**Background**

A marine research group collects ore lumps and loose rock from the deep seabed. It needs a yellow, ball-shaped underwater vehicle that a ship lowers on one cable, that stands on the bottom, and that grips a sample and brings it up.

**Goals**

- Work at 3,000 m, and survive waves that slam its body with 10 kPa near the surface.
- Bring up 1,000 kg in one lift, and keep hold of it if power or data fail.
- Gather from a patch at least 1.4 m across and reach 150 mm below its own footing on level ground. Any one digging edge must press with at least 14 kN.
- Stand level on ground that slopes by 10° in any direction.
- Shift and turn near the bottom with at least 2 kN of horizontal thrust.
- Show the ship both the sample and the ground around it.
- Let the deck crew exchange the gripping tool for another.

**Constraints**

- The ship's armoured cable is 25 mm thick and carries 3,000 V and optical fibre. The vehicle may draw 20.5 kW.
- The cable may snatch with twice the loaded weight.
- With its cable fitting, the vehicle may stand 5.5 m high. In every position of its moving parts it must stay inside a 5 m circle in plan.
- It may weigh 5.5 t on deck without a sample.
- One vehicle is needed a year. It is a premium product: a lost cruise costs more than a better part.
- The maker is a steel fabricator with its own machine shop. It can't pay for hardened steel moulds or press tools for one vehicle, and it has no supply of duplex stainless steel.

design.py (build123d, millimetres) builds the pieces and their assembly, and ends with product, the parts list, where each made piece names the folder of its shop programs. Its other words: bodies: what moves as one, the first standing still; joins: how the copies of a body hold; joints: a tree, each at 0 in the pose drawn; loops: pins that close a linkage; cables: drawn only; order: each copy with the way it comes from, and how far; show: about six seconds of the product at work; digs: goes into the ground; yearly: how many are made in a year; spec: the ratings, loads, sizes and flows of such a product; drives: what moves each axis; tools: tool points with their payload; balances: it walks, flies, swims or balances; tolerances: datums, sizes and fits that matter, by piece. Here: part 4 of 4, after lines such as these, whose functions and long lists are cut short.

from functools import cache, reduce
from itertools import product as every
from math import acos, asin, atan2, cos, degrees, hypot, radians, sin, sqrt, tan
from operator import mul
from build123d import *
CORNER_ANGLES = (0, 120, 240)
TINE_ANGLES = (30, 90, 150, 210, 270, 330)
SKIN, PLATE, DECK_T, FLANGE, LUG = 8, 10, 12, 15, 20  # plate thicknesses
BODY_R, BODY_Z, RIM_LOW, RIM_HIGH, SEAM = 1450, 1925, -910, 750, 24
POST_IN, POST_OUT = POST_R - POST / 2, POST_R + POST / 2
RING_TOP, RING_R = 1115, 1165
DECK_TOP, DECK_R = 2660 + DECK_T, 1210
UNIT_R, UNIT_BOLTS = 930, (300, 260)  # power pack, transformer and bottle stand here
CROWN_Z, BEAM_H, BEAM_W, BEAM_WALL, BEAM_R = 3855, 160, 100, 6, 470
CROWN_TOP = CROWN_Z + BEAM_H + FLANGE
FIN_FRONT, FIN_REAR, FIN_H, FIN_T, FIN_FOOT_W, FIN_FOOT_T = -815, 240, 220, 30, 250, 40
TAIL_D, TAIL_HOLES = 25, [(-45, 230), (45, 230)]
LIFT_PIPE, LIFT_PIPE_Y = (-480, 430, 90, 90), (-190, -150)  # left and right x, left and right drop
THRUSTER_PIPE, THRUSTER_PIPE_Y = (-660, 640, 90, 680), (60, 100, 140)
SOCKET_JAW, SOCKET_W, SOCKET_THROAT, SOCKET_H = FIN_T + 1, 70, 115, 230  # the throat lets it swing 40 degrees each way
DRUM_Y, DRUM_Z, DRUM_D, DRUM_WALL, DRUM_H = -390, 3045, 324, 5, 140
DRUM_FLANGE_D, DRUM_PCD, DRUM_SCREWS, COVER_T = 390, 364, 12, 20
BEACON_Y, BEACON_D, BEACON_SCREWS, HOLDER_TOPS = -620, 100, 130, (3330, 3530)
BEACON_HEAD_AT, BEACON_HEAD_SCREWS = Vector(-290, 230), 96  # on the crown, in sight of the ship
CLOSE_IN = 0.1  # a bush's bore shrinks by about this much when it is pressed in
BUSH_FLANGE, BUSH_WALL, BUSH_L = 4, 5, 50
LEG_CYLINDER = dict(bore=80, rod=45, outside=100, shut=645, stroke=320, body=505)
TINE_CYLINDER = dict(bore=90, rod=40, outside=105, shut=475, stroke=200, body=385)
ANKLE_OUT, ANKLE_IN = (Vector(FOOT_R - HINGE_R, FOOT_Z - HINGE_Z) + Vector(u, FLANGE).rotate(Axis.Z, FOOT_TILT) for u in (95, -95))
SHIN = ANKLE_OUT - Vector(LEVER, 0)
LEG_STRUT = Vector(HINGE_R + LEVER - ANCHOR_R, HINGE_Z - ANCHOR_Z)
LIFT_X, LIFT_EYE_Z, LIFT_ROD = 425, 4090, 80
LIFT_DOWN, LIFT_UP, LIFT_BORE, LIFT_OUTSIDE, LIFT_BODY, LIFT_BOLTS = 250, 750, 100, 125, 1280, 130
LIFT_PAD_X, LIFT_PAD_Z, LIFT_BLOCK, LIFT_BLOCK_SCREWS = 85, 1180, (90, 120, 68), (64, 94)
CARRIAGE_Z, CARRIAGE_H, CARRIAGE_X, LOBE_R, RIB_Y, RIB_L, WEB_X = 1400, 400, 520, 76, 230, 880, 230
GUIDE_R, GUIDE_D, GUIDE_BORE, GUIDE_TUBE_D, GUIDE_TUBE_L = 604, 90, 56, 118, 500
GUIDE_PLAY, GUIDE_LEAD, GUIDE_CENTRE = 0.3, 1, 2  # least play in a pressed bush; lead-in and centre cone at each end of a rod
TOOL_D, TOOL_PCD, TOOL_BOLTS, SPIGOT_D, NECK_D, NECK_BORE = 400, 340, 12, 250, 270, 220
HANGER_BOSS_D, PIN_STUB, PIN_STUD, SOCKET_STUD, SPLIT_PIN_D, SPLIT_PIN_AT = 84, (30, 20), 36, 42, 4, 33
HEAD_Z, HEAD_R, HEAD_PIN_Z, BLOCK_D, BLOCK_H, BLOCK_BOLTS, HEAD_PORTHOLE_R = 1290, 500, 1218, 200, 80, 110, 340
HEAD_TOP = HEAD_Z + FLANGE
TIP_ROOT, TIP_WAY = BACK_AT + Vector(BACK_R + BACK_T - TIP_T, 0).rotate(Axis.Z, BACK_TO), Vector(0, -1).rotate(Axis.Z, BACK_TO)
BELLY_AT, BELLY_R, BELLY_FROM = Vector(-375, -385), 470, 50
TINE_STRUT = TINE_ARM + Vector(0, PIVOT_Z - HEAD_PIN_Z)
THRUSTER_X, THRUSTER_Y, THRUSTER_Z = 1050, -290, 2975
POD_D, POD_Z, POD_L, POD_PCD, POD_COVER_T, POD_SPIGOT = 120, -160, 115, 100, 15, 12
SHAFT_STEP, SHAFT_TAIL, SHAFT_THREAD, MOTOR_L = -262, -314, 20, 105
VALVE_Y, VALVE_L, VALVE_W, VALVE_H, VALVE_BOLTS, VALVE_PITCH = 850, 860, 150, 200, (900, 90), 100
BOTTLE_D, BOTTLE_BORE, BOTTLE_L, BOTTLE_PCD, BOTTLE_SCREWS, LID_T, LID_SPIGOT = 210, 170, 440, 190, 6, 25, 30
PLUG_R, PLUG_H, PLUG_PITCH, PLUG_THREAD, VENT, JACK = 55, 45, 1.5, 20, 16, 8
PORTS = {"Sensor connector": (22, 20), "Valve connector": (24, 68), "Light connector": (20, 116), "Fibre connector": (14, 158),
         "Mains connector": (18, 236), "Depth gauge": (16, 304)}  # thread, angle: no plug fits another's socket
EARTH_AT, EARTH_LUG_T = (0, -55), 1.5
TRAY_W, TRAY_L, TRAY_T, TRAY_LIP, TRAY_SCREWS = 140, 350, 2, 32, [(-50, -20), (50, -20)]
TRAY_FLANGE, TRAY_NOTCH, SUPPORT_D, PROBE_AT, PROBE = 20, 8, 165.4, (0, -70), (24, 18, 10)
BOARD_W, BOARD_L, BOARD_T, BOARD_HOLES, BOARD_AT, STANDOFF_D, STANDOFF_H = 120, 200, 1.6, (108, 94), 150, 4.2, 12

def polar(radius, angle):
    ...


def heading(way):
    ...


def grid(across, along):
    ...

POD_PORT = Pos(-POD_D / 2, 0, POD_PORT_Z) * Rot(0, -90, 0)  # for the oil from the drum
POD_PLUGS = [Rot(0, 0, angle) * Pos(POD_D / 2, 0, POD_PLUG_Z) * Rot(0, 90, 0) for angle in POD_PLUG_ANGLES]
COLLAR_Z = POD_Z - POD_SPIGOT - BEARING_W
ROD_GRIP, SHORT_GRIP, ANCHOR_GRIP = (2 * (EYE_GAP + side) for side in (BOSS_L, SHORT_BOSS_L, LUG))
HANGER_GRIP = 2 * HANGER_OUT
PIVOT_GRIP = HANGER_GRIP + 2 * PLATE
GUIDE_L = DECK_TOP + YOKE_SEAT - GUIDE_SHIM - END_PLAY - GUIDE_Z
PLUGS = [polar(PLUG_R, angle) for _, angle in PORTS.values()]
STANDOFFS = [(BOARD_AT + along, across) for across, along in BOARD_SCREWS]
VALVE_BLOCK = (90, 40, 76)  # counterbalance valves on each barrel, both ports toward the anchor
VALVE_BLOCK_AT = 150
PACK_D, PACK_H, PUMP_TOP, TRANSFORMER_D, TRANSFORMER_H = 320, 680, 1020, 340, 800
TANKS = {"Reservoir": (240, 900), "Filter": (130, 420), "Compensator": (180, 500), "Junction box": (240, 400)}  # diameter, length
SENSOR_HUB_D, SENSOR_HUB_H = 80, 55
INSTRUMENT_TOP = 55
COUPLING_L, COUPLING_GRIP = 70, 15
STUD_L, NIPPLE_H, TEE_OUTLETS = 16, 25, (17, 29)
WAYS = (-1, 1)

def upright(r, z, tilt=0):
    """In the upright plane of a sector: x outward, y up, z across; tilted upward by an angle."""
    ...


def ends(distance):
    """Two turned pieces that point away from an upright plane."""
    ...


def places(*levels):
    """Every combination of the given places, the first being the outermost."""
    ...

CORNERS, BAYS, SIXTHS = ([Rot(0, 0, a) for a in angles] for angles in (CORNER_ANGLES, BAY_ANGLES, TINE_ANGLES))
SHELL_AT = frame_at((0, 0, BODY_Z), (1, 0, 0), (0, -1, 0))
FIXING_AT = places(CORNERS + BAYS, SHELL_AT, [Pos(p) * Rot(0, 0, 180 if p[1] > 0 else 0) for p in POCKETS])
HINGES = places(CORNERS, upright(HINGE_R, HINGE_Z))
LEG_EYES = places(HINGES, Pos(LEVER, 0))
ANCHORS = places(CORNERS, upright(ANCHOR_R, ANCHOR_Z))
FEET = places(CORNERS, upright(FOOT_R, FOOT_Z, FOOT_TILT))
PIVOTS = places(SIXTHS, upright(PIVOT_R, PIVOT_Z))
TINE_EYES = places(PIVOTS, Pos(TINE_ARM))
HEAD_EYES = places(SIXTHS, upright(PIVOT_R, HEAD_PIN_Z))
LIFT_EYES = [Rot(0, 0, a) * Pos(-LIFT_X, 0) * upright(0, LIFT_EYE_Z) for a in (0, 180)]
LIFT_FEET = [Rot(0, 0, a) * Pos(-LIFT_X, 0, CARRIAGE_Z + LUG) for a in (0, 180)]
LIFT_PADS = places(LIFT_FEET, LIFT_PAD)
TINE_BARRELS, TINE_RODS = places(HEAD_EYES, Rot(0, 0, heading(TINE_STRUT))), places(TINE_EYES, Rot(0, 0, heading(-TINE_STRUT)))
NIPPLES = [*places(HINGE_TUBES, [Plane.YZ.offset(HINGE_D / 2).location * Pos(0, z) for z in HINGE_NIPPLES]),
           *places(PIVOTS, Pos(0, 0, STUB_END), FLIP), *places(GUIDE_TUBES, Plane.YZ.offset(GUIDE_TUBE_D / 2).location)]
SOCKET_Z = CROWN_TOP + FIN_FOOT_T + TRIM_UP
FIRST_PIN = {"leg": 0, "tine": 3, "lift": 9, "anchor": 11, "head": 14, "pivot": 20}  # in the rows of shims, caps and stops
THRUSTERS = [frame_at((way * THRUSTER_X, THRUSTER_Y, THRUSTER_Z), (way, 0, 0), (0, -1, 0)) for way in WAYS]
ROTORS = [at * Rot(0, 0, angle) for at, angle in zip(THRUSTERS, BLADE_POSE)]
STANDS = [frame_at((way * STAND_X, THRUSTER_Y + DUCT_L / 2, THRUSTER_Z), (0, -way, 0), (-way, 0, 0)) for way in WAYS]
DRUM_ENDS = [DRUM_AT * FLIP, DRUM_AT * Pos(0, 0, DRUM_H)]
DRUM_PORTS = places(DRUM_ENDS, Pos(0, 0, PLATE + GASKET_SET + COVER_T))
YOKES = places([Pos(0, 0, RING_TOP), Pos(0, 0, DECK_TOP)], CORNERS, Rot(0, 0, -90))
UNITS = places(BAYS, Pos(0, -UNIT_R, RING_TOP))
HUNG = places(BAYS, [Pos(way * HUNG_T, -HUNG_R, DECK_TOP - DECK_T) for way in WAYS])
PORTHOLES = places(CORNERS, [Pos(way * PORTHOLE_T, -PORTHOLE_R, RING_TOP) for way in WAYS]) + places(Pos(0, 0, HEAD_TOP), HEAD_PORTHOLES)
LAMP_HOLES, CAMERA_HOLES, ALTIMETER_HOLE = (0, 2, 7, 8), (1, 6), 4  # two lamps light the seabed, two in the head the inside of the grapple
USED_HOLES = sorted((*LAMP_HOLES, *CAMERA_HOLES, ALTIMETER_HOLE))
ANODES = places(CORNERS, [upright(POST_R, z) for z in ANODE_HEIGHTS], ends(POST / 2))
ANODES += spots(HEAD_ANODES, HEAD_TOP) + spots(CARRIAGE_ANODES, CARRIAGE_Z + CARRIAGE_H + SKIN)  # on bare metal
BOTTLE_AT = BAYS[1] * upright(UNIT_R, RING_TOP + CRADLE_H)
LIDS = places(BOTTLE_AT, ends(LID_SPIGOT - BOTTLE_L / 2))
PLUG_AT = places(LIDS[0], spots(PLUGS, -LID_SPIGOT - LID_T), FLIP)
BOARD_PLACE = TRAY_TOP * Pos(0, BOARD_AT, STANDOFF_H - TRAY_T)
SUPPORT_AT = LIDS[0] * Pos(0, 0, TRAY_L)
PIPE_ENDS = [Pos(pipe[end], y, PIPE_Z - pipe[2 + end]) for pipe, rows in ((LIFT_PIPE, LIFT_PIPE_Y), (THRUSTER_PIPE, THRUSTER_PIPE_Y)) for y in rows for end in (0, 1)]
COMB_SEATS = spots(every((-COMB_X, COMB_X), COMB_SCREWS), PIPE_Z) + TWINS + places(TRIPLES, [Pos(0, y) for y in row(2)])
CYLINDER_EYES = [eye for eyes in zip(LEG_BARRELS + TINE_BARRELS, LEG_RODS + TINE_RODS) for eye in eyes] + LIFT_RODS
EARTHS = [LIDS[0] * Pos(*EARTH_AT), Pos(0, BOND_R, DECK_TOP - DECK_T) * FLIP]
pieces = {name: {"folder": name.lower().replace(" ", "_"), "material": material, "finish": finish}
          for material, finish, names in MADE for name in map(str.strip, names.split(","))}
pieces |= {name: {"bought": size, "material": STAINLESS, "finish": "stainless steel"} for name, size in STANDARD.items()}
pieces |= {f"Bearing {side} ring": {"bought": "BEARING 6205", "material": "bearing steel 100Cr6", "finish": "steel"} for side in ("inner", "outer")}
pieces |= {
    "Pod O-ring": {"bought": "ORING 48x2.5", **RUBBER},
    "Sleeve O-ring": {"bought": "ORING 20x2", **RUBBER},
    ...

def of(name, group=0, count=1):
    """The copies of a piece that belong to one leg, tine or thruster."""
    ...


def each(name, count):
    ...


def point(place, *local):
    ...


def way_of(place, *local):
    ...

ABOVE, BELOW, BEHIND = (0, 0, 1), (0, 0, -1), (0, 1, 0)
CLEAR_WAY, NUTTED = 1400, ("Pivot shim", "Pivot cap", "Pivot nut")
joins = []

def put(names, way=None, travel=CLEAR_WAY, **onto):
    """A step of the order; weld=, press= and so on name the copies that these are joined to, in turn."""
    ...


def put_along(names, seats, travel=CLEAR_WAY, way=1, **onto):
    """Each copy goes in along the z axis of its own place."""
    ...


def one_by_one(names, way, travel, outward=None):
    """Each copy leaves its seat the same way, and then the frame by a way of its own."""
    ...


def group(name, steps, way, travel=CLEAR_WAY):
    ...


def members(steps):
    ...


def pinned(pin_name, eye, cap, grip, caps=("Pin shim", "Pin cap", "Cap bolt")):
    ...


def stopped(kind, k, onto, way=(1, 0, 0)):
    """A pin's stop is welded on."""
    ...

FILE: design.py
def bolted_down(name, place):
    """The four bolts of a unit on the lower ring come in past its sides."""
    return [put(of(name, k), [(0, 0, 50), way_of(place, x / 2, 0, 0), way_of(place, 0, -CLEAR_WAY, 0)]) for k, (x, _) in enumerate(grid(*UNIT_BOLTS))]


def bushed(kind, k, first_eye, way):
    """A cylinder gets its two bushes, and goes in."""
    parts, bushes = of(f"{kind} barrel", k) + of(f"{kind} rod", k), of("Eye bush", first_eye) + of("Eye bush", first_eye + 1)
    bodies.update({f"{kind.lower()} {name} {k + 1}": [copy, bush_name] for name, copy, bush_name in zip(("barrel", "rod"), parts, bushes)})
    return group(f"{kind.lower()} cylinder {k + 1}", [put(parts), put(bushes, way_of(CYLINDER_EYES[first_eye], 0, 0, 1), press=parts)], way)


def crown_steps():
    beams, corners = each("Crown beam", 3), each("Corner plate", 3)
    return [
        put(of("Crown plate")),
        *[put([beam], BELOW, weld=of("Crown plate")) for beam in beams],
        *[put([corners[k]], BELOW, weld=[beams[k], beams[k - 1]]) for k in range(3)],
        put(each("Crown eye", 3), BELOW, weld=corners),
        put(each("Crown spacer", 4), BELOW, weld=of("Crown plate")),
        put(of("Crown tie"), BELOW, weld=beams),
        *[put(of("Crown rib", k, 2), BELOW, weld=[beam, "Crown plate-1"] * 2) for k, beam in enumerate(beams[::-2])],
        *[put(each(name, 2), BELOW, weld=beams[::-2]) for name in ("Twin pad", "Triple pad")],
        put(each("Lift lug", 4), ABOVE, weld=of("Crown plate")),
        *put_along(of("Short boss", 3, 4), places(LIFT_EYES, ends(0)), 80, weld=each("Lift lug", 4)),
        *[stopped("lift", k, of("Short boss", 6 + k, 2)[1]) for k in range(2)],
    ]

def frame_steps():
    """All TIG fillet welds, in a fixture."""
    rings, beams, posts = each("Lower ring", 3), each("Hinge beam", 3), each("Post", 3)
    decks, outer = ["Side deck-1", "Rear deck-1", "Side deck-2"], each("Outer cheek", 6)
    steps = [
        put(rings[:1]), put(rings[1:2], ABOVE, weld=rings[:1]), put(rings[2:], ABOVE, weld=rings[:2]),
        put(beams, BELOW, weld=rings),
        put(each("Inner cheek", 6), BELOW, weld=beams),
        put(each("Hinge sleeve", 6), BELOW, weld=each("Inner cheek", 6)),
        put(outer, BELOW, weld=beams),
        put(each("Ring tube", 3), BELOW, weld=outer[1:] + outer[:1]),
        *[put(of("Seam gusset", k), polar(1, a - 90), weld=[rings[round(a / 120) % 3], *of("Ring tube", a // 120)]) for k, a in enumerate(TINE_ANGLES)],
        put(posts, ABOVE, weld=rings),
        put(each("Hose hoop", 3), ABOVE, weld=posts),
        put(each("Anchor lug", 6), ABOVE, weld=posts),
        *[stopped("anchor", k, of("Anchor lug", k, 2)[1]) for k in range(3)],
        *[put(of("Anchor stay", k, 2), way_of(ANCHORS[k], 0, 0, 1), weld=(of("Anchor lug", k, 2) + [posts[k]]) * 2) for k in range(3)],
        *[put([decks[k]], ABOVE, weld=[posts[k], posts[k - 2]]) for k in range(3)],
    ]
    joins.extend([cheek_name, rings[k // 2], "weld"] for name in ("Inner cheek", "Outer cheek") for k, cheek_name in enumerate(each(name, 6)))
    joins.extend([sleeve, cheek_name, "weld"] for sleeve, cheek_name in zip(each("Hinge sleeve", 6), outer))
    azimuths = [(heading(at.position) + 90) % 360 for at in FIXING_AT]
    carriers = [decks[int(a // 120)] if at.position.Z > BODY_Z else rings[round(a / 120) % 3] for a, at in zip(azimuths, FIXING_AT)]
    steps += put_along(each("Shell bracket", 24), FIXING_AT, weld=carriers) + put_along(each("Shell sleeve", 24), FIXING_AT, weld=each("Shell bracket", 24))
    steps += [
        put(each("Knee cheek", 6), ABOVE, weld=posts),
        put(each("Knee face", 3), ABOVE, weld=each("Knee cheek", 6)),
        put(each("Knee slope", 3), ABOVE, weld=each("Knee cheek", 6)),
        put(each("Handle", 3), ABOVE, weld=each("Knee face", 3)),
        put(each("Thruster stand", 2), ABOVE, weld=decks[::-2]),
        put(each("Stand rib", 2), ABOVE, weld=each("Thruster stand", 2)),
        put(of("Drum shelf") + each("Beacon holder", 2), BEHIND, weld=posts[:1]),
        *group("crown", crown_steps(), ABOVE),
        put(of("Left guard"), (-1, 0, 0), weld=["Crown beam-3", "Thruster stand-1"]),
        put(of("Right guard"), (1, 0, 0), weld=["Crown beam-1", "Thruster stand-2"]),
        *[put(of("Seam fender", k), polar(1, a - 90), weld=[rings[round(a / 120) % 3], decks[a // 120]]) for k, a in enumerate(TINE_ANGLES)],
    ]
    joins.extend([posts[k - side], f"Crown beam-{k + 1}", "weld"] for k in range(3) for side in (0, 2))
    joins.extend([rib, deck_name, "weld"] for rib, deck_name in zip(each("Stand rib", 2), decks[::-2]))
    return steps


def leg_steps(k):
    hinge, foot = HINGES[k], FEET[k]
    sides, webs, hinge_tube, (ankle, shoe) = of("Leg side", k, 2), of("Foot web", k, 2), of("Hinge tube", k), of("Foot flange", k, 2)
    down, out = way_of(foot, 0, -1, 0), way_of(foot, 1, 0, 0)
    foot_steps = [
        put([shoe]), put(webs, down, weld=[shoe]), put(of("Foot tube", k), way_of(foot, 0, 0, 1), weld=webs),
        put(of("Sole", k), (down - out).normalized(), weld=webs), put(of("Toe plate", k), out, weld=webs + [shoe] + of("Sole", k)),
    ]
    return [
        put(hinge_tube), put(sides, way_of(hinge, 1, -0.5, 0).normalized(), weld=hinge_tube),
        put(of("Leg gusset", k, 2), way_of(hinge, 1, -0.5, 0).normalized(), weld=hinge_tube),
        *put_along(of("Eye boss", k, 2), places(hinge, ends(0)), weld=sides),
        put(of("Leg top", k), ABOVE, weld=sides + hinge_tube + of("Leg gusset", k, 2)),
        put(of("Leg back", k), way_of(hinge, polar(1, heading(ANKLE_IN) - 90)), weld=sides + hinge_tube + of("Leg gusset", k, 2)),
        put(of("Leg face", k), way_of(hinge, polar(1, heading(SHIN) + 90)), weld=sides),
        put(of("Leg rib", k, 2), ABOVE, weld=of("Leg top", k)),
        put([ankle], down, weld=sides + of("Leg face", k) + of("Leg back", k)),
        stopped("leg", k, of("Eye boss", k, 2)[1]),
        *put_along(of("Hinge bush", k, 2), places(hinge, ends(0)), press=hinge_tube), put(of("Grease nipple", k, 2), way_of(NIPPLES[2 * k], 0, 0, 1)),
        *group(f"foot {k + 1}", foot_steps, down),
        put(of("Foot bolt", k, 4), -down, 55), *one_by_one(of("Foot nut", k, 4), down, 25, [way_of(foot, 0, 0, -way) for way in WAYS] * 2),
    ]


def tine_steps(k):
    pivot, sides, pivot_tube = PIVOTS[k], of("Tine cheek", k, 2) + of("Tine side", k, 2), of("Pivot tube", k)
    joins.extend([boss_name, side, "weld"] for boss_name, side in zip(of("Short boss", k, 2), sides))
    return [
        put(pivot_tube), *put_along(sides, places(pivot, ends(0) * 2), weld=pivot_tube),
        *put_along(of("Short boss", k, 2), places(pivot, ends(0)), weld=sides[2:]),
        put(of("Tine belly", k), way_of(pivot, polar(-1, BELLY_FROM)), weld=sides),
        put(of("Tine back", k), way_of(pivot, 1, 0, 0), weld=sides), put(of("Tine cover", k), ABOVE, weld=sides + pivot_tube),
        put(of("Tine tip", k), way_of(pivot, TIP_WAY), weld=of("Tine back", k) + of("Tine belly", k)), stopped("tine", k, of("Short boss", k, 2)[1], (0, 0, -1)),
        *put_along(of("Tine bush", k, 2), places(pivot, ends(0)), press=pivot_tube),
    ]


def thruster_steps(k):
    at, pod, duct, shaft = THRUSTERS[k], of("Pod", k), of("Duct", k), of("Propeller shaft", k)
    front, inboard = way_of(at, 0, 0, 1), way_of(at, -1, 0, 0)
    inner, outer, struts = of("Bearing inner ring", k, 2), of("Bearing outer ring", k, 2), of("Strut", k, 4)
    joins.extend([ring, *shaft, "press"] for ring in inner)
    cover = [put(of("Pod cover", k)), put(of("Shaft seal", k), -front, press=of("Pod cover", k)), put(of("Pod O-ring", 2 * k), -front)]
    motor = [put(of("Thruster motor", k) + of("Motor shaft", k)), put(of("Pod O-ring", 2 * k + 1), front)]
    spindle = [put(shaft), put([inner[0], outer[0]], front), put([inner[1], outer[1]], -front), put(of("Key", 2 * k + 1), way_of(ROTORS[k], 1, 0, 0))]
    return [
        put(pod), put(struts, -front, weld=pod), put(duct, front, weld=struts),
        put(of("Duct saddle", k, 2), inboard, weld=duct), put(of("Duct web", k, 2), inboard, weld=of("Duct saddle", k, 2) * 2),
        put(of("Duct foot", k), inboard, weld=of("Duct saddle", k, 2) + of("Duct web", k, 2)), put(of("Duct nub", k, 2), front, weld=duct),
        *group(f"spindle {k + 1}", spindle, front), put(of("Pod nipple", k), [inboard * 15, -front * 300]),
        *[put([name], [way_of(at * seat, 0, 0, 30), -front * 300]) for name, seat in zip(of("Pod plug", k, 2), POD_PLUGS)],
        put(of("Sleeve O-ring", k), front), put(of("Seal sleeve", k), front),
        *group(f"pod cover {k + 1}", cover, front), put(of("Pod screw", 2 * k, 4), front),
        *group(f"motor {k + 1}", motor, -front), put(of("Pod screw", 2 * k + 1, 4), -front),
        put(of("Key", 2 * k), [way_of(ROTORS[k], 20, 0, 0), front * 300]),
        *[put(of(name, k), front) for name in ("Propeller", "Propeller washer", "Propeller nut")],
    ]


cage_steps = [put(of("Drum cover")), put(of("Spring post"), BELOW), *[put(of(name), ABOVE) for name in ("Drum spring", "Drum piston", "Cage washer", "Cage bolt")]]
drum_steps = [
    put(of("Drum")), put(of("Drum collar"), ABOVE, weld=of("Drum")), *put_along(each("Drum flange", 2), DRUM_ENDS, weld=of("Drum")),
    *[put(names, ABOVE) for names in (of("Diaphragm"), of("Drum cover", 1), of("Drum washer", 1, DRUM_SCREWS), of("Drum screw", 1, DRUM_SCREWS), of("Drum tee"))],
    put(of("Drum gasket"), BELOW), *group("caged spring", cage_steps, BELOW),
    *[put(of(name, 0, DRUM_SCREWS), BELOW) for name in ("Drum washer", "Drum screw")],
]
INTO_BOTTLE = way_of(LIDS[0], 0, 0, 1)
chassis_steps = [
    put(of("Tray")), put(each("Standoff", len(STANDOFFS)), BELOW, press=of("Tray")),
    put(of("Connector cap"), -INTO_BOTTLE), *one_by_one(each("Tray screw", 2), INTO_BOTTLE, 20, [BELOW]), put(of("Earth lug"), INTO_BOTTLE), put(of("Earth screw"), INTO_BOTTLE),
    put(of("Power supply") + of("Multiplexer"), BELOW), put(each("Module screw", 4), ABOVE),
    put(of("Controller board"), ABOVE), put(each("Board screw", len(STANDOFFS)), ABOVE),
    put(of("Bottle O-ring", 0, 2), INTO_BOTTLE), put([f"{name}-1" for name in PORTS], -INTO_BOTTLE),
    *group("tray end", [put(of("Tray support")), put(of("Leak probe"), -INTO_BOTTLE), put(of("Probe screw"), -INTO_BOTTLE)], INTO_BOTTLE),
    put(each("Support screw", 2), INTO_BOTTLE), *one_by_one(each("Support nut", 2), -INTO_BOTTLE, 18, [BELOW]),
]
chassis_steps[2:2] = [put(of("Attitude sensor"), ABOVE), put(of("Module screw", 2, 2), BELOW)]
bottle_steps = [
    put(of("Bottle")), *group("chassis", chassis_steps, -INTO_BOTTLE), put(of("Bottle screw", 0, BOTTLE_SCREWS), -INTO_BOTTLE),
    *group("blind end", [put(of("Blind cap")), put(of("Bottle O-ring", 1, 2), -INTO_BOTTLE), put(of("Vent valve"), INTO_BOTTLE)], INTO_BOTTLE),
    put(of("Bottle screw", 1, BOTTLE_SCREWS), INTO_BOTTLE),
    *put_along(each("Cradle", 2), places(BOTTLE_AT, ends(0)), clamp=of("Bottle")),
]
carriage_steps = [
    put(of("Carriage floor")), put(each("Carriage rib", 2) + each("Guide tube", 3), ABOVE, weld=of("Carriage floor")),
    put(each("Carriage web", 2), ABOVE, weld=(of("Carriage floor") + each("Carriage rib", 2)) * 2),
    put(of("Carriage top"), ABOVE, weld=each("Carriage rib", 2) + each("Carriage web", 2) + each("Guide tube", 3)),
    put(of("Handle", 3), ABOVE, weld=of("Carriage top")),
    *put_along(each("Guide bush", 6), ends(0) * 3, press=each("Guide tube", 3)),
    *[put(of("Lift barrel", k) + of("Lift rod", k), ABOVE) for k in range(2)], put(each("Lift bolt", 8), ABOVE, 60),
    *put_along(of("Eye bush", 9, 2), LIFT_EYES, press=each("Lift rod", 2)),
    put(each("Lift block", 2), (0, -1, 0)), *[put(of("Lift block screw", k, 4), way_of(pad, 0, 0, 1), 100) for k, pad in enumerate(LIFT_PADS)],
    *put_along(of("Grease nipple", 4, 3), NIPPLES[-3:], 30), put(each("Anode", 17)[-2:], ABOVE), put(each("Anode bolt", 17)[-2:], ABOVE),
]
hangers = each("Hanger", 12)
head_steps = [
    put(of("Head plate")), put(of("Neck"), ABOVE, weld=of("Head plate")), put(each("Head rib", 6), ABOVE, weld=of("Head plate")),
    *[put(of("Neck rib", k, 2), ABOVE, weld=(of("Head plate") + of("Neck") + of("Head rib", k)) * 2) for k in range(6)],
    put(of("Tool flange"), ABOVE, weld=of("Neck") + each("Neck rib", 12)),
    put(each("Head lug", 12), BELOW, weld=of("Head plate")), put(hangers, BELOW, weld=of("Head plate")),
    put(each("Hanger web", 6), BELOW, weld=hangers[1:] + hangers[:1]),
    put(of("Head ring"), BELOW, weld=hangers + each("Hanger web", 6)),
    *[put(of("Hanger brace", k), BELOW, weld=of("Hanger", k, 2) + of("Head ring")) for k in range(6)],
    put(each("Hanger boss", 12), BELOW, weld=hangers),
    *[stopped(kind, k, of(name, k, 2)[1]) for kind, name in (("head", "Hanger"), ("pivot", "Hanger boss")) for k in range(6)],
    put(of("Tool dowel"), ABOVE, press=of("Tool flange")), put(of("Anode", 4, 3), ABOVE), put(of("Anode bolt", 4, 3), ABOVE),
    put(of("Grapple block"), BELOW), put(each("Block bolt", 4), BELOW), put(of("Sensor hub"), BELOW),
    put(of("Camera", 1) + of("Lamp", 1, 2), ABOVE), put(each("Instrument screw", 14)[8:], ABOVE),
]
bodies = {"frame": [], "carriage": [name for name in members(carriage_steps + head_steps) if not name.startswith(("Lift rod", "Eye bush"))] + each("Tool bolt", TOOL_BOLTS)}
grapple_steps = list(head_steps)
for k, pivot in enumerate(PIVOTS):
    tine, rod_pin = tine_steps(k), pinned(of("Short pin", k), pivot, FIRST_PIN["tine"] + k, SHORT_GRIP)
    pins = [put(of("Tine shim", k, 2), way_of(pivot, 1, 0, 0)),
            *pinned(of("Tine pin", k), pivot, k, PIVOT_GRIP + PIN_STUD, NUTTED), put(of("Grease nipple", 6 + k), way_of(pivot, 0, 0, -1), 20),
            *pinned(of("Head pin", k), pivot, FIRST_PIN["head"] + k, HANGER_GRIP)]
    way_out = [(0, 0, -60), way_of(pivot, -55, 0, 0), (0, 0, -800)]
    grapple_steps += group(f"tine {k + 1}", [*tine, *bushed("Tine", k, 6 + 2 * k, ABOVE), *rod_pin], way_out) + pins
    bodies["carriage"] += members(pins)
    bodies[f"tine {k + 1}"] = members(tine + rod_pin)

order = frame_steps()
WELDED_FRAME = members(order)
for k, hinge in enumerate(HINGES):
    leg, rod_pin, outward = leg_steps(k), pinned(of("Rod pin", k), hinge, k, ROD_GRIP), way_of(hinge, 1, 0, 0)
    order += [*group(f"leg {k + 1}", leg, outward), *put_along(of("Hinge pin", k, 2), places(hinge, ends(0))), put(of("Lock bolt", k, 2), outward),
              *bushed("Leg", k, 2 * k, outward), *pinned(of("Anchor pin", k), hinge, FIRST_PIN["anchor"] + k, ANCHOR_GRIP), *rod_pin]
    bodies[f"leg {k + 1}"] = members(leg + rod_pin)
for k, stand in enumerate(STANDS):
    order += [*group(f"thruster {k + 1}", thruster_steps(k), (0, -1, 0)), *one_by_one(of("Thruster bolt", k, 4), way_of(stand, 0, 0, 1), 120, [(0, -1, 0)])]
    turning = ("Propeller shaft", "Seal sleeve", "Sleeve O-ring", "Motor shaft", "Propeller", "Propeller washer", "Propeller nut")
    bodies[f"propeller {k + 1}"] = [of(name, k)[0] for name in turning] + of("Bearing inner ring", k, 2) + of("Key", k, 2)
TANK_COPIES = ["Reservoir-1", "Filter-1", *each("Junction box", 2), *each("Compensator", 2)]
pipes = each("Lift pipe", 2) + each("Thruster pipe", 3)
guide_rods, guide_yokes = each("Guide rod", 3), each("Guide yoke", 6)
yokes_in = [  # the rods are held up while the lower yokes slide under them; each end is bolted with the carriage run up to it, then reamed and dowelled
    *[put([yoke], [way_of(at, -350, 0, 0), (0, 0, -RING_TOP)]) | {"aside": {rod: [0, 0, LUG]}} for yoke, rod, at in zip(guide_yokes, guide_rods, YOKES)],
    *[put([name], [(0, 0, 60), way_of(at, -POST_IN, 0, 0), (0, CLEAR_WAY, 0)]) for *names, at in zip(each("Guide shim", 3), guide_yokes[3:], YOKES[3:]) for name in names],
    *[put(of(name, k, 2), [(0, 0, 50), way_of(at, -350, 0, 0), (0, 0, -RING_TOP)] if k < 3 else [(0, 0, 50), way_of(at, 700, 0, 0)], **join)
      for k, at in enumerate(YOKES) for name, join in (("Yoke bolt", {}), ("Yoke dowel", {"press": [guide_yokes[k]]}))],
]
from_portholes = [polar(1, a + way * 60 - 90) for a in CORNER_ANGLES for way in WAYS]
order += [
    *group("fin", [put(of("Fin foot")), put(of("Fin"), ABOVE, weld=of("Fin foot"))], ABOVE),
    put(of("Fin washer", 0, 4), BELOW, 30), put(each("Fin bolt", 4), BELOW, 285), put(of("Fin washer", 1, 4), ABOVE), put(each("Fin nut", 4), ABOVE),
    put(each("Grommet", 2), ABOVE, press=of("Fin foot")), put(each("Tail gland", 2), BELOW, 100),
    put(pipes, BELOW, 3000), *[put([name], BELOW, clamp=pipes) for name in each("Pipe comb", 2)],
    *[put([name], BELOW, 100, clamp=held) for kind, held in (("Twin", pipes[:2]), ("Triple", pipes[2:])) for name in each(f"{kind} clamp", 2)],
    put(each("Comb screw", len(COMB_SEATS)), BELOW, 100),
    put(each("Hose coupling", 10), BELOW, 40, crimp=pipes),  # the nut swages a cutting ring onto the pipe
    put(of("Beacon"), BEHIND), put(each("Beacon screw", 2), ABOVE, 60), put(of("Beacon head"), ABOVE), put(each("Beacon head screw", 2), ABOVE),
    *group("drum", drum_steps, BEHIND), *one_by_one(each("Collar bolt", 4), ABOVE, 200, [(0, -1, 0)]), put(each("Collar nut", 4), BELOW),
    *group("carriage", [*carriage_steps, put(guide_rods, ABOVE)], BELOW, 3300),
    *[step for k, eye in enumerate(LIFT_EYES) for step in pinned(of("Short pin", 6 + k), eye, FIRST_PIN["lift"] + k, SHORT_GRIP)],
    *yokes_in,
    *group("grapple", grapple_steps, BELOW), *one_by_one(each("Tool bolt", TOOL_BOLTS), ABOVE, 600),
    *one_by_one(each("Lamp", 2) + ["Camera-1", "Altimeter-1"], ABOVE, 260, [from_portholes[k] for k in (*LAMP_HOLES[:2], CAMERA_HOLES[0], ALTIMETER_HOLE)]),
    *one_by_one(each("Instrument screw", 8), ABOVE, 150, [from_portholes[k] for k in USED_HOLES[:4]]),
    *[put([tank], [(0, 0, -150), way_of(at, 0, -900, 0)]) for tank, at in zip(TANK_COPIES, HUNG)],
    *one_by_one(each("Tank bolt", 24), BELOW, 950, [way_of(at, 0, -1, 0) for at in HUNG]),
    put(of("Power pack"), way_of(UNITS[0], 0, -1, 0)), *bolted_down("Pack bolt", UNITS[0]),
    put(of("Transformer"), way_of(UNITS[2], 0, -1, 0)), *bolted_down("Transformer bolt", UNITS[2]),
    *group("bottle", bottle_steps, BEHIND), put(each("Cradle washer", 4), ABOVE, 100), put(each("Cradle bolt", 4), ABOVE, 290),
    put(of("Earth lug", 1), BELOW, 40), put(of("Earth screw", 1), BELOW, 40),
    put(of("Valve pack"), ABOVE), put(each("Valve bolt", 4), ABOVE), put(each("Valve hood", 3), ABOVE), put(each("Hood screw", 6), ABOVE),
    *put_along(each("Anode", 12), ANODES, 50), *put_along(each("Anode bolt", 12), ANODES, 50),
    *put_along(each("Notched shell", 3) + each("Plain shell", 3), places(CORNERS + BAYS, SHELL_AT)),
    *[put(of(name, k, 4), way_of(FIXING_AT[4 * k], 0, 0, 1)) for k in range(6) for name in ("Shell washer", "Shell bolt")],
    put(of("Cable socket"), ABOVE), *pinned(of("Socket pin"), upright(0, SOCKET_Z), 6, SOCKET_W + SOCKET_STUD, NUTTED[1:]),
    put(of("Split pin"), (0, -1, 0), 50, stake=of("Socket pin")),  # its legs are bent over the stud
]

# ---------------------------------------------------------------- joints and drives
LEG_RANGE, TINE_RANGE = (-10, 40), (-42, 40)  # upward and open are positive; the cylinders bottom just beyond, and nothing meets before
joints = [{"name": "lift", "type": "slide", "on": "frame", "moves": "carriage", "at": [0, 0, CARRIAGE_Z], "axis": ABOVE, "range": [-LIFT_DOWN, LIFT_UP]}]
drives = [{"joint": "lift", "by": ["Lift rod-1", "Lift barrel-1"], "rated": 50000, "peak": 110000, "speed": 50, "brake": True}]
loops = []


def swung(kind, number, base, pivot, eye, anchor, travel, **rating):
    """A hinge worked by a cylinder that swings on its anchor pin."""
    link, barrel, rod = (f"{kind}{part} {number}" for part in ("", " barrel", " rod"))
    axis = way_of(pivot, 0, 0, 1)
    joints.extend([
        {"name": link, "type": "hinge", "on": base, "moves": link, "at": pivot.position, "axis": axis, "range": travel},
        {"name": barrel, "type": "hinge", "on": base, "moves": barrel, "at": anchor.position, "axis": axis},
        {"name": rod, "type": "slide", "on": barrel, "moves": rod, "at": eye.position, "axis": (eye.position - anchor.position).normalized()},
    ])
    loops.append({"between": [rod, link], "at": eye.position, "axis": axis})
    drives.append({"joint": link, "by": [f"{kind.capitalize()} {part}-{number}" for part in ("barrel", "rod")], "brake": True, **rating})


for k in range(3):
    swung("leg", k + 1, "frame", HINGES[k], LEG_EYES[k], ANCHORS[k], LEG_RANGE, rated=30000, peak=35000, speed=5)
for k in range(6):  # 102 kN on a lever of 90 to 150 mm; the six share one valve and settle round the load
    swung("tine", k + 1, "carriage", PIVOTS[k], TINE_EYES[k], HEAD_EYES[k], TINE_RANGE, rated=9000, peak=15000, speed=8)
for k, at in enumerate(THRUSTERS):  # 700 rpm on 15 l/min takes about 43 N m and gives about 1.25 kN
    joints.append({"name": f"propeller {k + 1}", "type": "hinge", "on": "frame", "moves": f"propeller {k + 1}", "at": point(at, 0, 0, COLLAR_Z), "axis": way_of(at, 0, 0, 1)})
    drives.append({"joint": f"propeller {k + 1}", "by": of("Thruster motor", k) + of("Motor shaft", k), "rated": 56, "peak": 60, "speed": 4200, "brake": False})
bodies["socket"] = of("Cable socket")  # it swings on its pin and follows the umbilical
joints.append({"name": "socket", "type": "hinge", "on": "frame", "moves": "socket", "at": [0, 0, SOCKET_Z], "axis": [1, 0, 0], "slack": True})


def pose(legs=None, tines=None, turns=None, **others):
    sets = (("leg", 3, legs), ("tine", 6, tines), ("propeller", 2, turns and 360 * turns))
    return {f"{kind} {k + 1}": value for kind, count, value in sets if value is not None for k in range(count)} | others


# ---------------------------------------------------------------- hoses and cables
# Rails:  3000 V, 3 phases, 4.5 A ship's pump contactor > three cores of the umbilical > first tail > Junction box-1 > power pack
#         3000 V, 1 phase, 0.7 A  ship's instrument breaker > two cores of their own > second tail > Junction box-1 > transformer
#         230 V, 2 A              transformer > bottle > power supply
#         24 V, 13.3 A            power supply > controller board, which has a current-limiting switch for each feed that leaves the bottle:
#                                 2 x 2 A for the 16 valve coils (0.33 A each, 4 a feed at a time), and through Junction box-2 2 x 3 A for the
#                                 four lamps (5 A), 1 A for the cameras (0.5 A), 1 A for altimeter, transducers and speed pickups (0.5 A).
#                                 All six shorted take little over 12 A, so the rail stays up.
#         24 V, 0.3 A             a fuse, diode and hold-up capacitor of their own > multiplexer, depth gauge and 5 V regulator
#         5 V, 0.1 A              regulator on the board > controller, RS-485 link, attitude sensor, leak probe
#         oil, 200 bar, 45 l/min  reservoir > pump > filter > valve pack > two thrusters, three legs, two lift blocks, grapple block
#         oil, 0.35 to 0.7 bar    return and the motors' case drains > reservoir, whose 18 l of swing take the rods' 13 l
#         oil, 0.24 to 0.42 bar   drum > the two thruster pods, apart from the working oil; Compensator-2 > power pack;
#                                 Compensator-1 > transformer, junction boxes and valve pack
# Earth: umbilical > Junction box-1 > earth screw of the frame; with the 230 V lead to the earth screw of the bottle.
# Hoses are EN 857 2SC: those of 24 bend at R 190 or more, those of 20 at R 115, those of 16 at R 90, those of 12 at R 75.
# Hose ends, cable glands and lashings are left undrawn
# Signals: fibre in the second tail > Junction box-1 > multiplexer > RS-485 > board. Each valve coil has a short-proof switch on the board.
#          cameras > Junction box-2 > bottle > multiplexer. The eighth valve station is spare, for other tools.
#          stroke transducers of legs, left lift cylinder and tines (by the sensor hub), oil level, altimeter > Junction box-2 > board.
# Brakes: every barrel carries its own counterbalance valves, which shut when their valve centres or a hose bursts,
#         and blow off what depth, warmth or prying add to locked oil.
# Limits: the controller lifts beyond 400 only while every tine is under 15 degrees open, and opens none further up there.
#         The lift blocks give the down stroke 12 bar, 19 kN, so that the tool can't lift the machine off its feet.
# Stop: the button on deck opens the pump contactor; cameras and telemetry stay on. Without telemetry the board centres all valves.
cables = []


def around(azimuth, r, z, t=0):
    return Vector(t, -r, z).rotate(Axis.Z, azimuth)


def round_the_frame(start, end, z, r=1230):
    """Between the equipment and the shells."""
    count = max(1, round(abs(end - start) / 24))
    return [around(start + (end - start) * k / count, r, z) for k in range(count + 1)]


def lay(diameter, *runs, finish="black rubber"):
    """A cable through the corners of each run (body, corner, corner, ...), with the corners rounded. It hangs free between two runs."""
    through = []
    for body, *corners in runs:
        corners = [Vector(c) for c in corners]
        legs = [b - a for a, b in zip(corners, corners[1:])]
        room = [leg.length * (0.9 if k in (0, len(legs) - 1) else 0.48) for k, leg in enumerate(legs)]
        stops = [(corners[0], legs[0])]
        for k, corner in enumerate(corners[1:-1]):
            ease = min(room[k], room[k + 1], 14 * diameter)
            stops += [(corner - legs[k].normalized() * ease, legs[k]), (corner + legs[k + 1].normalized() * ease, legs[k + 1])]
        through += [[body, at, way.normalized()] for at, way in [*stops, (corners[-1], legs[-1])]]
    cables.append({"d": diameter, "finish": finish, "through": through})


def on(place, *corners):
    return [point(place, *corner) for corner in corners]


def valve_port(station, side, drop_to=None, up=60):
    """Out of the valve pack's front face, and over the deck's edge if it drops. Station 0 is on the right."""
    x, z = (3.5 - station) * VALVE_PITCH + 22 * side, DECK_TOP + up
    return [(x, VALVE_Y - VALVE_W / 2, z), (x, 570, z), *([(x, 570, drop_to)] if drop_to else [])]


def tank_port(k, x, y, drop_to):
    """Out of the bottom of a unit that hangs under the deck."""
    start = point(HUNG[k], x, y, -TANKS[TANK_COPIES[k].rpartition("-")[0]][1])
    return [start, Vector(start.X, start.Y, drop_to)]


def signal_port(number, drop_to):
    return tank_port(3, *tuple(polar(95, 20 * number))[:2], drop_to)


def coupling(k, drop=120):
    return on(PIPE_ENDS[k], (0, 0, -COUPLING_L), (0, 0, -COUPLING_L - drop))


def plug(k, out, rise=1500):
    """Down onto a connector of the bottle."""
    corner, tip = on(PLUG_AT[k], (0, 0, PLUG_H + out), (0, 0, PLUG_H))
    return [Vector(corner.X, corner.Y, rise), corner, tip]


def into_tank(k, corner):
    """From a corner straight into the side of a unit that hangs under the deck."""
    middle = Vector(HUNG[k].position.X, HUNG[k].position.Y, corner.Z)
    return [corner, middle + (corner - middle).normalized() * TANKS[TANK_COPIES[k].rpartition("-")[0]][0] / 2]


PACK_AT, PUMP_Z, MAINS_Z, RIM_Z = UNITS[0], PUMP_TOP - 140, 2340, 2760
lay(32, ("frame", *tank_port(0, 0, 0, RING_TOP + 430), *on(PACK_AT, (-300, -310, 430), (-300, -310, PUMP_Z), (-78, -88, PUMP_Z))))  # suction
lay(24, ("frame", point(PACK_AT, 30, 50, PUMP_TOP), *into_tank(1, point(PACK_AT, 30, 50, PUMP_TOP + 270))))
for side, tank, ring in ((-1, 1, []), (1, 0, [around(75, 1140, MAINS_Z)])):  # pressure and return, through an air hole of the deck
    start = Vector(VALVE_L / 2, VALVE_Y - 35 + 20 * side, DECK_TOP + 95)
    vent = around(135, DECK_R - 95, start.Z) + (30, 20 * side, 0)
    *corners, last = vent, Vector(vent.X, vent.Y, MAINS_Z), *ring
    lay(24, ("frame", start, *corners, *into_tank(tank, last)))
lay(12, ("frame", *on(DRUM_PORTS[0], (0, 0, NIPPLE_H), (0, 0, NIPPLE_H + 60)), (0, 6 - POST_IN, DRUM_Z - 130), (0, 6 - POST_IN, RIM_Z)))  # the drum's drain
for side, at, outlet in zip(WAYS, THRUSTERS, TEE_OUTLETS):  # oil for the pods
    start, behind = on(DRUM_PORTS[1], (0, NIPPLE_H, outlet), (0, 265 + outlet, outlet))
    lay(8, ("frame", start, behind, (0, behind.Y, RIM_Z + 230), *[(side * x, y, RIM_Z) for x, y in ((60, -420), (650, -340), (660, 20), (880, 20))],
            *on(at * Pos(0, 0, POD_Z) * POD_PORT, (0, 0, NIPPLE_H + 85), (0, 0, NIPPLE_H))))
lay(12, ("frame", *tank_port(4, 0, 0, 2060), *on(UNITS[2], (-110, 60, 945), (-110, 60, TRANSFORMER_H))))
lay(12, ("frame", *tank_port(5, 0, 0, 2090), *round_the_frame(335, 410, 2090, 1290), *on(PACK_AT, (-60, -280, 600), (-60, -148.5, 600))))
lay(12, ("frame", *on(HUNG[4], (0, -90, -300), (0, -260, -300)), *round_the_frame(260, 220, 2360), *on(HUNG[3], (0, -280, -300), (0, -120, -300))))
lay(12, ("frame", *on(HUNG[3], (-120, 0, -300)), *on(HUNG[2], (120, 0, -300))))
lay(12, ("frame", *on(HUNG[3], (120, 0, -160), (240, 0, -160)), *[around(225, DECK_R - 95, z) for z in (2500, DECK_TOP + 95)],
         *[(-VALVE_L / 2 - out, VALVE_Y, DECK_TOP + 95) for out in (150, 0)]))
lay(6, ("frame", *on(HUNG[2], (120, 0, -100), (200, 0, -100)), *on(EARTHS[1], (8, 0, 100), (8, 0, EARTH_LUG_T))), finish="green plastic")  # protective earth

BIGHT_Z, LIFT_BIGHT, LIFT_BIGHT_W = 1640, 2220, 280  # all that goes to the carriage hangs in a bight, long enough for the lift's whole stroke
TINE_HOSE_OUT, TINE_HOSE_IN = 155, 55  # straights at the grapple block and at the barrel, which keep a shut tine's hoses slack
for side in WAYS:
    for station, k, leave, arrive, z in ((3, 1, 172, 135, 2180), (5, 0, 186, 345, 2300), (6, 2, 196, 228, 2180)):  # legs
        x, y = VALVE_BLOCK_AT + 45, -LEG_CYLINDER["outside"] / 2 - 18
        corner, port = on(ANCHORS[k] * Rot(0, 0, heading(LEG_STRUT)), (x, y, side * 142), (x, y, side * VALVE_BLOCK[2] / 2))
        level, over = z + 14 * side, around(CORNER_ANGLES[k], 1030, 0, -142 * side)
        lay(16, ("frame", *valve_port(station, side, 2180 + 14 * side), around(leave, 970, 2180 + 14 * side), *round_the_frame(leave, arrive, level),
                 over + (0, 0, level), over + (0, 0, 2000)), (f"leg barrel {k + 1}", corner + (0, 0, 105), corner, port))
    lay(16, ("frame", *valve_port(4, side, 2560)),
        ("carriage", (22 * side - 50, 570, 1900), (22 * side - 50, 570, BIGHT_Z + 22 * side), (240 - 22 * side, 570, BIGHT_Z + 22 * side),
         (240 - 22 * side, 570, 1853), (-22 * side, 0, 1853), (-22 * side, 0, HEAD_Z)))
    for k, head_eye in enumerate(HEAD_EYES):
        y = -TINE_CYLINDER["outside"] / 2 - 20
        lay(12, ("carriage", *[around(TINE_ANGLES[k], r, HEAD_Z - 45, -20 * side) for r in (BLOCK_D / 2, BLOCK_D / 2 + TINE_HOSE_OUT)]),
            (f"tine barrel {k + 1}", *on(head_eye * Rot(0, 0, heading(TINE_STRUT)), (VALVE_BLOCK_AT - TINE_HOSE_IN, y, 20 * side), (VALVE_BLOCK_AT, y, 20 * side))))
for k, side in enumerate(WAYS):  # lift: under the crown to the left block, and from its inlets, ahead of its valves, to the right one
    lay(16, ("frame", *valve_port(2, side), (300 + 22 * side, 330, 2780), (620, LIFT_PIPE_Y[k] + 250, 2800), (620, LIFT_PIPE_Y[k], 2950), *coupling(2 * k + 1)[::-1]))
    port = point(LIFT_PADS[0], 0, -LIFT_BLOCK[1] / 2, LIFT_BLOCK[2] / 2 + 15 * side)
    lay(16, ("frame", *coupling(2 * k), (port.X, -LIFT_BIGHT_W, 2950), (port.X, -LIFT_BIGHT_W, 2780)),
        ("carriage", (port.X, -LIFT_BIGHT_W, LIFT_BIGHT + 200), (port.X, -LIFT_BIGHT_W, LIFT_BIGHT), (port.X, 0, LIFT_BIGHT), port))
    start, end = (point(pad, 0, 20 * side, LIFT_BLOCK[2]) for pad in LIFT_PADS)
    lay(20, ("carriage", start, start + (110, 0, 0), (start + end) / 2 - Vector(0, 0, 40), end - Vector(110, 0, 0), end))
MOTOR_BACK = POD_Z - POD_L - MOTOR_L

for k in range(3):  # thrusters: ahead and astern from the valve pack; the case drains go straight to the reservoir
    port, level = polar(22, 120 * k + 90), THRUSTER_Z - 130 + 25 * k
    left, right = (on(at, (port.X, port.Y, MOTOR_BACK - 110), (port.X, port.Y, MOTOR_BACK)) for at in THRUSTERS)
    if k < 2:
        to_right, to_pipe = [*valve_port(0, WAYS[k]), (520, 215, level)], [*valve_port(1, WAYS[k]), (520, THRUSTER_PIPE_Y[k] + 60, 2800)]
    else:
        to_right, to_pipe = ([*into_tank(0, around(a, 630, 2480))[::-1], around(a, 630, RIM_Z - 30), (x, y, RIM_Z - 30)] for a, x, y in ((46, 560, 215), (52, 620, -60)))
    lay(16, ("frame", *to_right, (800, 215, level), *right))
    lay(16, ("frame", *to_pipe, *coupling(5 + 2 * k, 220)[::-1]))
    lay(16, ("frame", *coupling(4 + 2 * k), (-720 - 18 * k, THRUSTER_PIPE_Y[k], 3330), (-640, 150 + 20 * k, 3020), (-720, 215, level), *left))

lay(25, ("socket", (0, 0, SOCKET_Z + SOCKET_H), (0, 0, 5000)), finish="blackened steel")  # the umbilical runs on to the ship
# Each tail has 1.35 m from socket to grommet, in a loose loop on the crown: the furthest trim hole and the full swing take 1.2
EXIT_Z, LOOP_Z = SOCKET_Z + SOCKET_THROAT, CROWN_TOP + FIN_FOOT_T + 10
for side, (x, y) in zip(WAYS, TAIL_HOLES):
    loop = [(side * out, along, LOOP_Z + up) for out, along, up in ((270, -140, 10), (270, -250, 0), (95, -250, 0), (95, -40, 0), (90, 60, 100))]
    lay(16, ("socket", (side * 26, 34, EXIT_Z), (side * 26, 125, EXIT_Z), (side * 120, 125, EXIT_Z - 30)),
        ("frame", *loop, (x, y, LOOP_Z + 100), (x, y, 2780), (x + 250, 540, 2760), *on(HUNG[2], (40 * -side, 310, -220), (40 * -side, 113.5, -220))))
lay(6, ("frame", (0, BEACON_Y, HOLDER_TOPS[1] + 90), (0, BEACON_Y, CROWN_Z - 50), (-130, -450, CROWN_Z - 50), (-130, -400, CROWN_Z + 70),
        (*tuple(BEACON_HEAD_AT)[:2], CROWN_Z + 70), (*tuple(BEACON_HEAD_AT)[:2], CROWN_TOP)))  # from the beacon to its head
lay(20, ("frame", *tank_port(2, -60, -40, 2080), *round_the_frame(145, 75, 2080, 1290), *on(PACK_AT, (60, -290, 600), (60, -148.5, 600))))
lay(16, ("frame", *tank_port(2, 30, -70, 2080), *round_the_frame(165, 285, 2080, 1290), *on(UNITS[2], (0, -100, 965), (0, -100, TRANSFORMER_H))))
lay(10, ("frame", *tank_port(2, 60, 30, 1600), *plug(3, 60, 1600)))
lay(12, ("frame", *on(UNITS[2], (0, -TRANSFORMER_D / 2, 500), (0, -TRANSFORMER_D / 2 - 110, 500)), *round_the_frame(280, 215, 2125), *plug(4, 90)))
lay(14, ("frame", *valve_port(7, 0, 2100, up=100)[:1], (-3.5 * VALVE_PITCH, 540, DECK_TOP + 100), (-3.5 * VALVE_PITCH, 540, 1700), *plug(1, 60)))
for k in (0, 2):
    lay(14, ("frame", *signal_port(k // 2, 1900), *plug(k, 60)))
for k in USED_HOLES[:4]:
    hole = PORTHOLES[k]
    azimuth, z = (heading(hole.position) + 90) % 360, 2020 + 10 * k
    ring = round_the_frame(205, azimuth, z, 1350) if abs(azimuth - 205) > 20 else []
    lay(8, ("frame", *signal_port(2 + k, z), *ring, *on(hole, (0, 0, 400), (0, 0, INSTRUMENT_TOP))))
SENSORS_Z = HEAD_Z - BLOCK_H - SENSOR_HUB_H / 2
LEAD_R, LEAD_Z = 540, HEAD_TOP + 35
to_lamps = [[around(180 + way * turn, LEAD_R - 50, LEAD_Z) for turn in (20, 45, 70, 95, 120)] + [around(180 + way * 120, HEAD_PORTHOLE_R + 35, LEAD_Z)] for way in WAYS]
for number, x, end in ((5, -24, to_lamps[1]), (15, -12, [Vector(0, SENSOR_HUB_D / 2, SENSORS_Z)]), (8, 0, [Vector(0, HEAD_PORTHOLE_R + 35, LEAD_Z)]),
                       (7, 12, to_lamps[0])):  # to the grapple's lamps, sensor hub and camera
    y = 630 - x
    lay(8, ("frame", *signal_port(number, 2200), (-200, y - 30, 2200), (-200, y - 30, 2500), (-120, y - 20, 2500), (-120, y - 20, 2400)),
        ("carriage", (-120, y, 1850), (-120, y, BIGHT_Z), (x + 24, y, BIGHT_Z), (x + 24, y, 1920), (x + 24, LEAD_R, 1920), (x, LEAD_R, end[0].Z), *end))
for k, barrel in enumerate(TINE_BARRELS):  # stroke transducers of the tines; each lead hangs in a bight, as a shutting tine swings its port 22 away
    x, y = VALVE_BLOCK_AT + 45, -TINE_CYLINDER["outside"] / 2 - 35
    lay(6, ("carriage", *[around(TINE_ANGLES[k], SENSOR_HUB_D / 2 + out, SENSORS_Z - drop) for out, drop in ((0, 0), (45, 0), (45, 70))]),
        (f"tine barrel {k + 1}", *on(barrel, (x + 35, y - 75, 0), (x, y - 35, 0), (x, y, 0))))
lay(8, ("frame", *signal_port(16, 2110), *round_the_frame(205, 385, 2110, 1350), *into_tank(0, around(30, 1150, 2110))))  # oil level
for k, arrive in enumerate((345, 105, 228)):  # stroke transducers of the legs
    y, over = -LEG_CYLINDER["outside"] / 2 - 35, around(CORNER_ANGLES[k], 930, 0, -90)
    inside, corner, port = on(ANCHORS[k] * Rot(0, 0, heading(LEG_STRUT)), *[(VALVE_BLOCK_AT + 70, y - out, t) for out, t in ((50, 90), (50, 0), (0, 0))])
    lay(8, ("frame", *signal_port(9 + k, 2140), *round_the_frame(205, arrive, 2140, 1180), over + (0, 0, 2140), over + (0, 0, 2000)),
        (f"leg barrel {k + 1}", inside + (0, 0, 60), inside, corner, port))
lay(8, ("frame", *signal_port(12, 2200), (-280, 560, 2200), (-280, 560, 2850), (-LIFT_X + 60, 190, 2850), (-LIFT_X + 60, 190, 2760)),
    ("carriage", (60 - LIFT_X, 190, LIFT_BIGHT + 150), (60 - LIFT_X, 190, LIFT_BIGHT), (-LIFT_X, 110, LIFT_BIGHT),
     *on(LIFT_FEET[0], (0, 110, LIFT_BODY - 120), (0, LIFT_OUTSIDE / 2, LIFT_BODY - 120))))
for k, side in enumerate(WAYS):  # speed pickups
    lay(8, ("frame", *signal_port(13 + k, 2220), (side * 200, 620, 2220), (side * 200, 620, 2820), (side * 520, 230, 2820), (side * 800, 230, 2820),
            *on(THRUSTERS[k], (0, 0, MOTOR_BACK - 140), (0, 0, MOTOR_BACK))))

BOARD_PLUGS = {"sensors": (-35, -75), "valves": (2, -75), "lights": (37, -75), "gauge": (44, 15),
               "supply": (-38, 84), "attitude": (-1.25, 82), "leak": (19, 84), "link": (38, 84)}


def board_plug(name, height):
    return on(BOARD_PLACE, (*BOARD_PLUGS[name], height), (*BOARD_PLUGS[name], BOARD_T))


def through_cap(k, reach):
    return on(LIDS[0], (PLUGS[k].X, PLUGS[k].Y, STUD_L - LID_SPIGOT - LID_T), (PLUGS[k].X, PLUGS[k].Y, reach))


def round_tray(side, along):
    """Up past a flange of the tray."""
    return on(LIDS[0], (side * (TRAY_W / 2 + 6), -TRAY_FLANGE - 10, along), (side * (TRAY_W / 2 + 6), 25, along))


for k, name in enumerate(("sensors", "valves", "lights")):
    lay(6, ("frame", *through_cap(k, 14), *board_plug(name, 40)))
lay(3, ("frame", *through_cap(2, 12), *on(LIDS[0], (-76, 20, 40), (-76, -30, 90), (-76, -30, 225), (-60, -22, 250), (-40, -22, 250))))  # video
lay(2, ("frame", *through_cap(3, 15), *on(LIDS[0], (-76, 10, 30), (-76, -26, 60), (-60, -26, 100), (-60, -15, 230), (-40, -15, 230))))
lay(4, ("frame", *through_cap(4, 10), *on(LIDS[0], (PLUGS[4].X, -35, 28), (PLUGS[4].X, -35, 40))))
lay(3, ("frame", *through_cap(4, 18), *on(LIDS[0], (-6.5, EARTH_AT[1], 18), (-6.5, EARTH_AT[1], EARTH_LUG_T))), finish="green plastic")  # protective earth
lay(2, ("frame", *through_cap(5, 22), *round_tray(1, 22), *board_plug("gauge", 45)))
for x, along, finish in ((25, 226, "red plastic"), (33, 216, "black plastic")):
    lay(3, ("frame", *on(LIDS[0], (x, -34, 200), (x, -34, along)), *round_tray(1, along), *board_plug("supply", 40)), finish=finish)
lay(3, ("frame", *on(LIDS[0], (-30, -27, 280), (-30, -42, 280)), *round_tray(-1, 280), *board_plug("link", 35)))
lay(3, ("frame", *on(LIDS[0], (0, 22, 325), (0, 45, 325)), *board_plug("attitude", 35)))
lay(2, ("frame", *on(SUPPORT_AT * Pos(*PROBE_AT), (-8, 0, -PROBE[2]), (-8, 0, -30)), *round_tray(-1, TRAY_L - 30), *board_plug("leak", 35)))

product = {
    "name": "Cable-hung seabed sampler with six-tine grapple",
    "yearly": 1,  # a research machine, built to order
    "pieces": pieces, "bodies": bodies, "joins": joins, "joints": joints, "loops": loops, "drives": drives, "cables": cables, "order": order,
    "tools": [{"on": "Head plate-1", "at": [0, 0, 400], "payload_kg": 1000}],
    "balances": True,  # the ship's cable carries it while its feet are up; the thrusters only shift and turn it
    "digs": each("Tine tip", 6) + each("Tine back", 6) + each("Tine belly", 6) + each("Tine side", 12) + each("Tine cheek", 12),
    "tolerances": {  # the sliding fit of the lift
        "Guide rod": {"features": [{"at": [GUIDE_D / 2, 0, GUIDE_L / 2], "size": "h7", "ra": 0.4}]},
        "Guide bush": {"features": [{"at": [(GUIDE_D + GUIDE_PLAY + CLOSE_IN) / 2, 0, -BUSH_L / 2], "size": "H8", "ra": 0.8}]},
    },
    "show": [
        {"move": pose(legs=30, turns=2, lift=200), "seconds": 1.5},
        {"move": pose(legs=0, turns=4, lift=0), "seconds": 1.5},
        {"move": pose(tines=TINE_RANGE[1]), "seconds": 1},
        {"move": pose(lift=-200), "seconds": 0.6},
        {"move": pose(tines=TINE_RANGE[0]), "seconds": 1.5},
        {"move": pose(lift=600), "seconds": 1.2},
    ],
    "spec": {
        "grams": 4300000,
        "volts": 3000, "watts": 20500,
        "flows": [{"of": "oil", "bar": 200, "in": PIPE_ENDS[k].position, "out": PIPE_ENDS[k + 1].position, "bore": 8} for k in (0, 4)],
        "loads": [{"on": "Head plate-1", "newtons": 10000, "way": BELOW}, {"in": "Drum-1", "bar": 0.7},
                  {"joint": "tine 1", "newton_metres": 9000}, {"joint": "propeller 1", "newton_metres": 56}],
    },
}
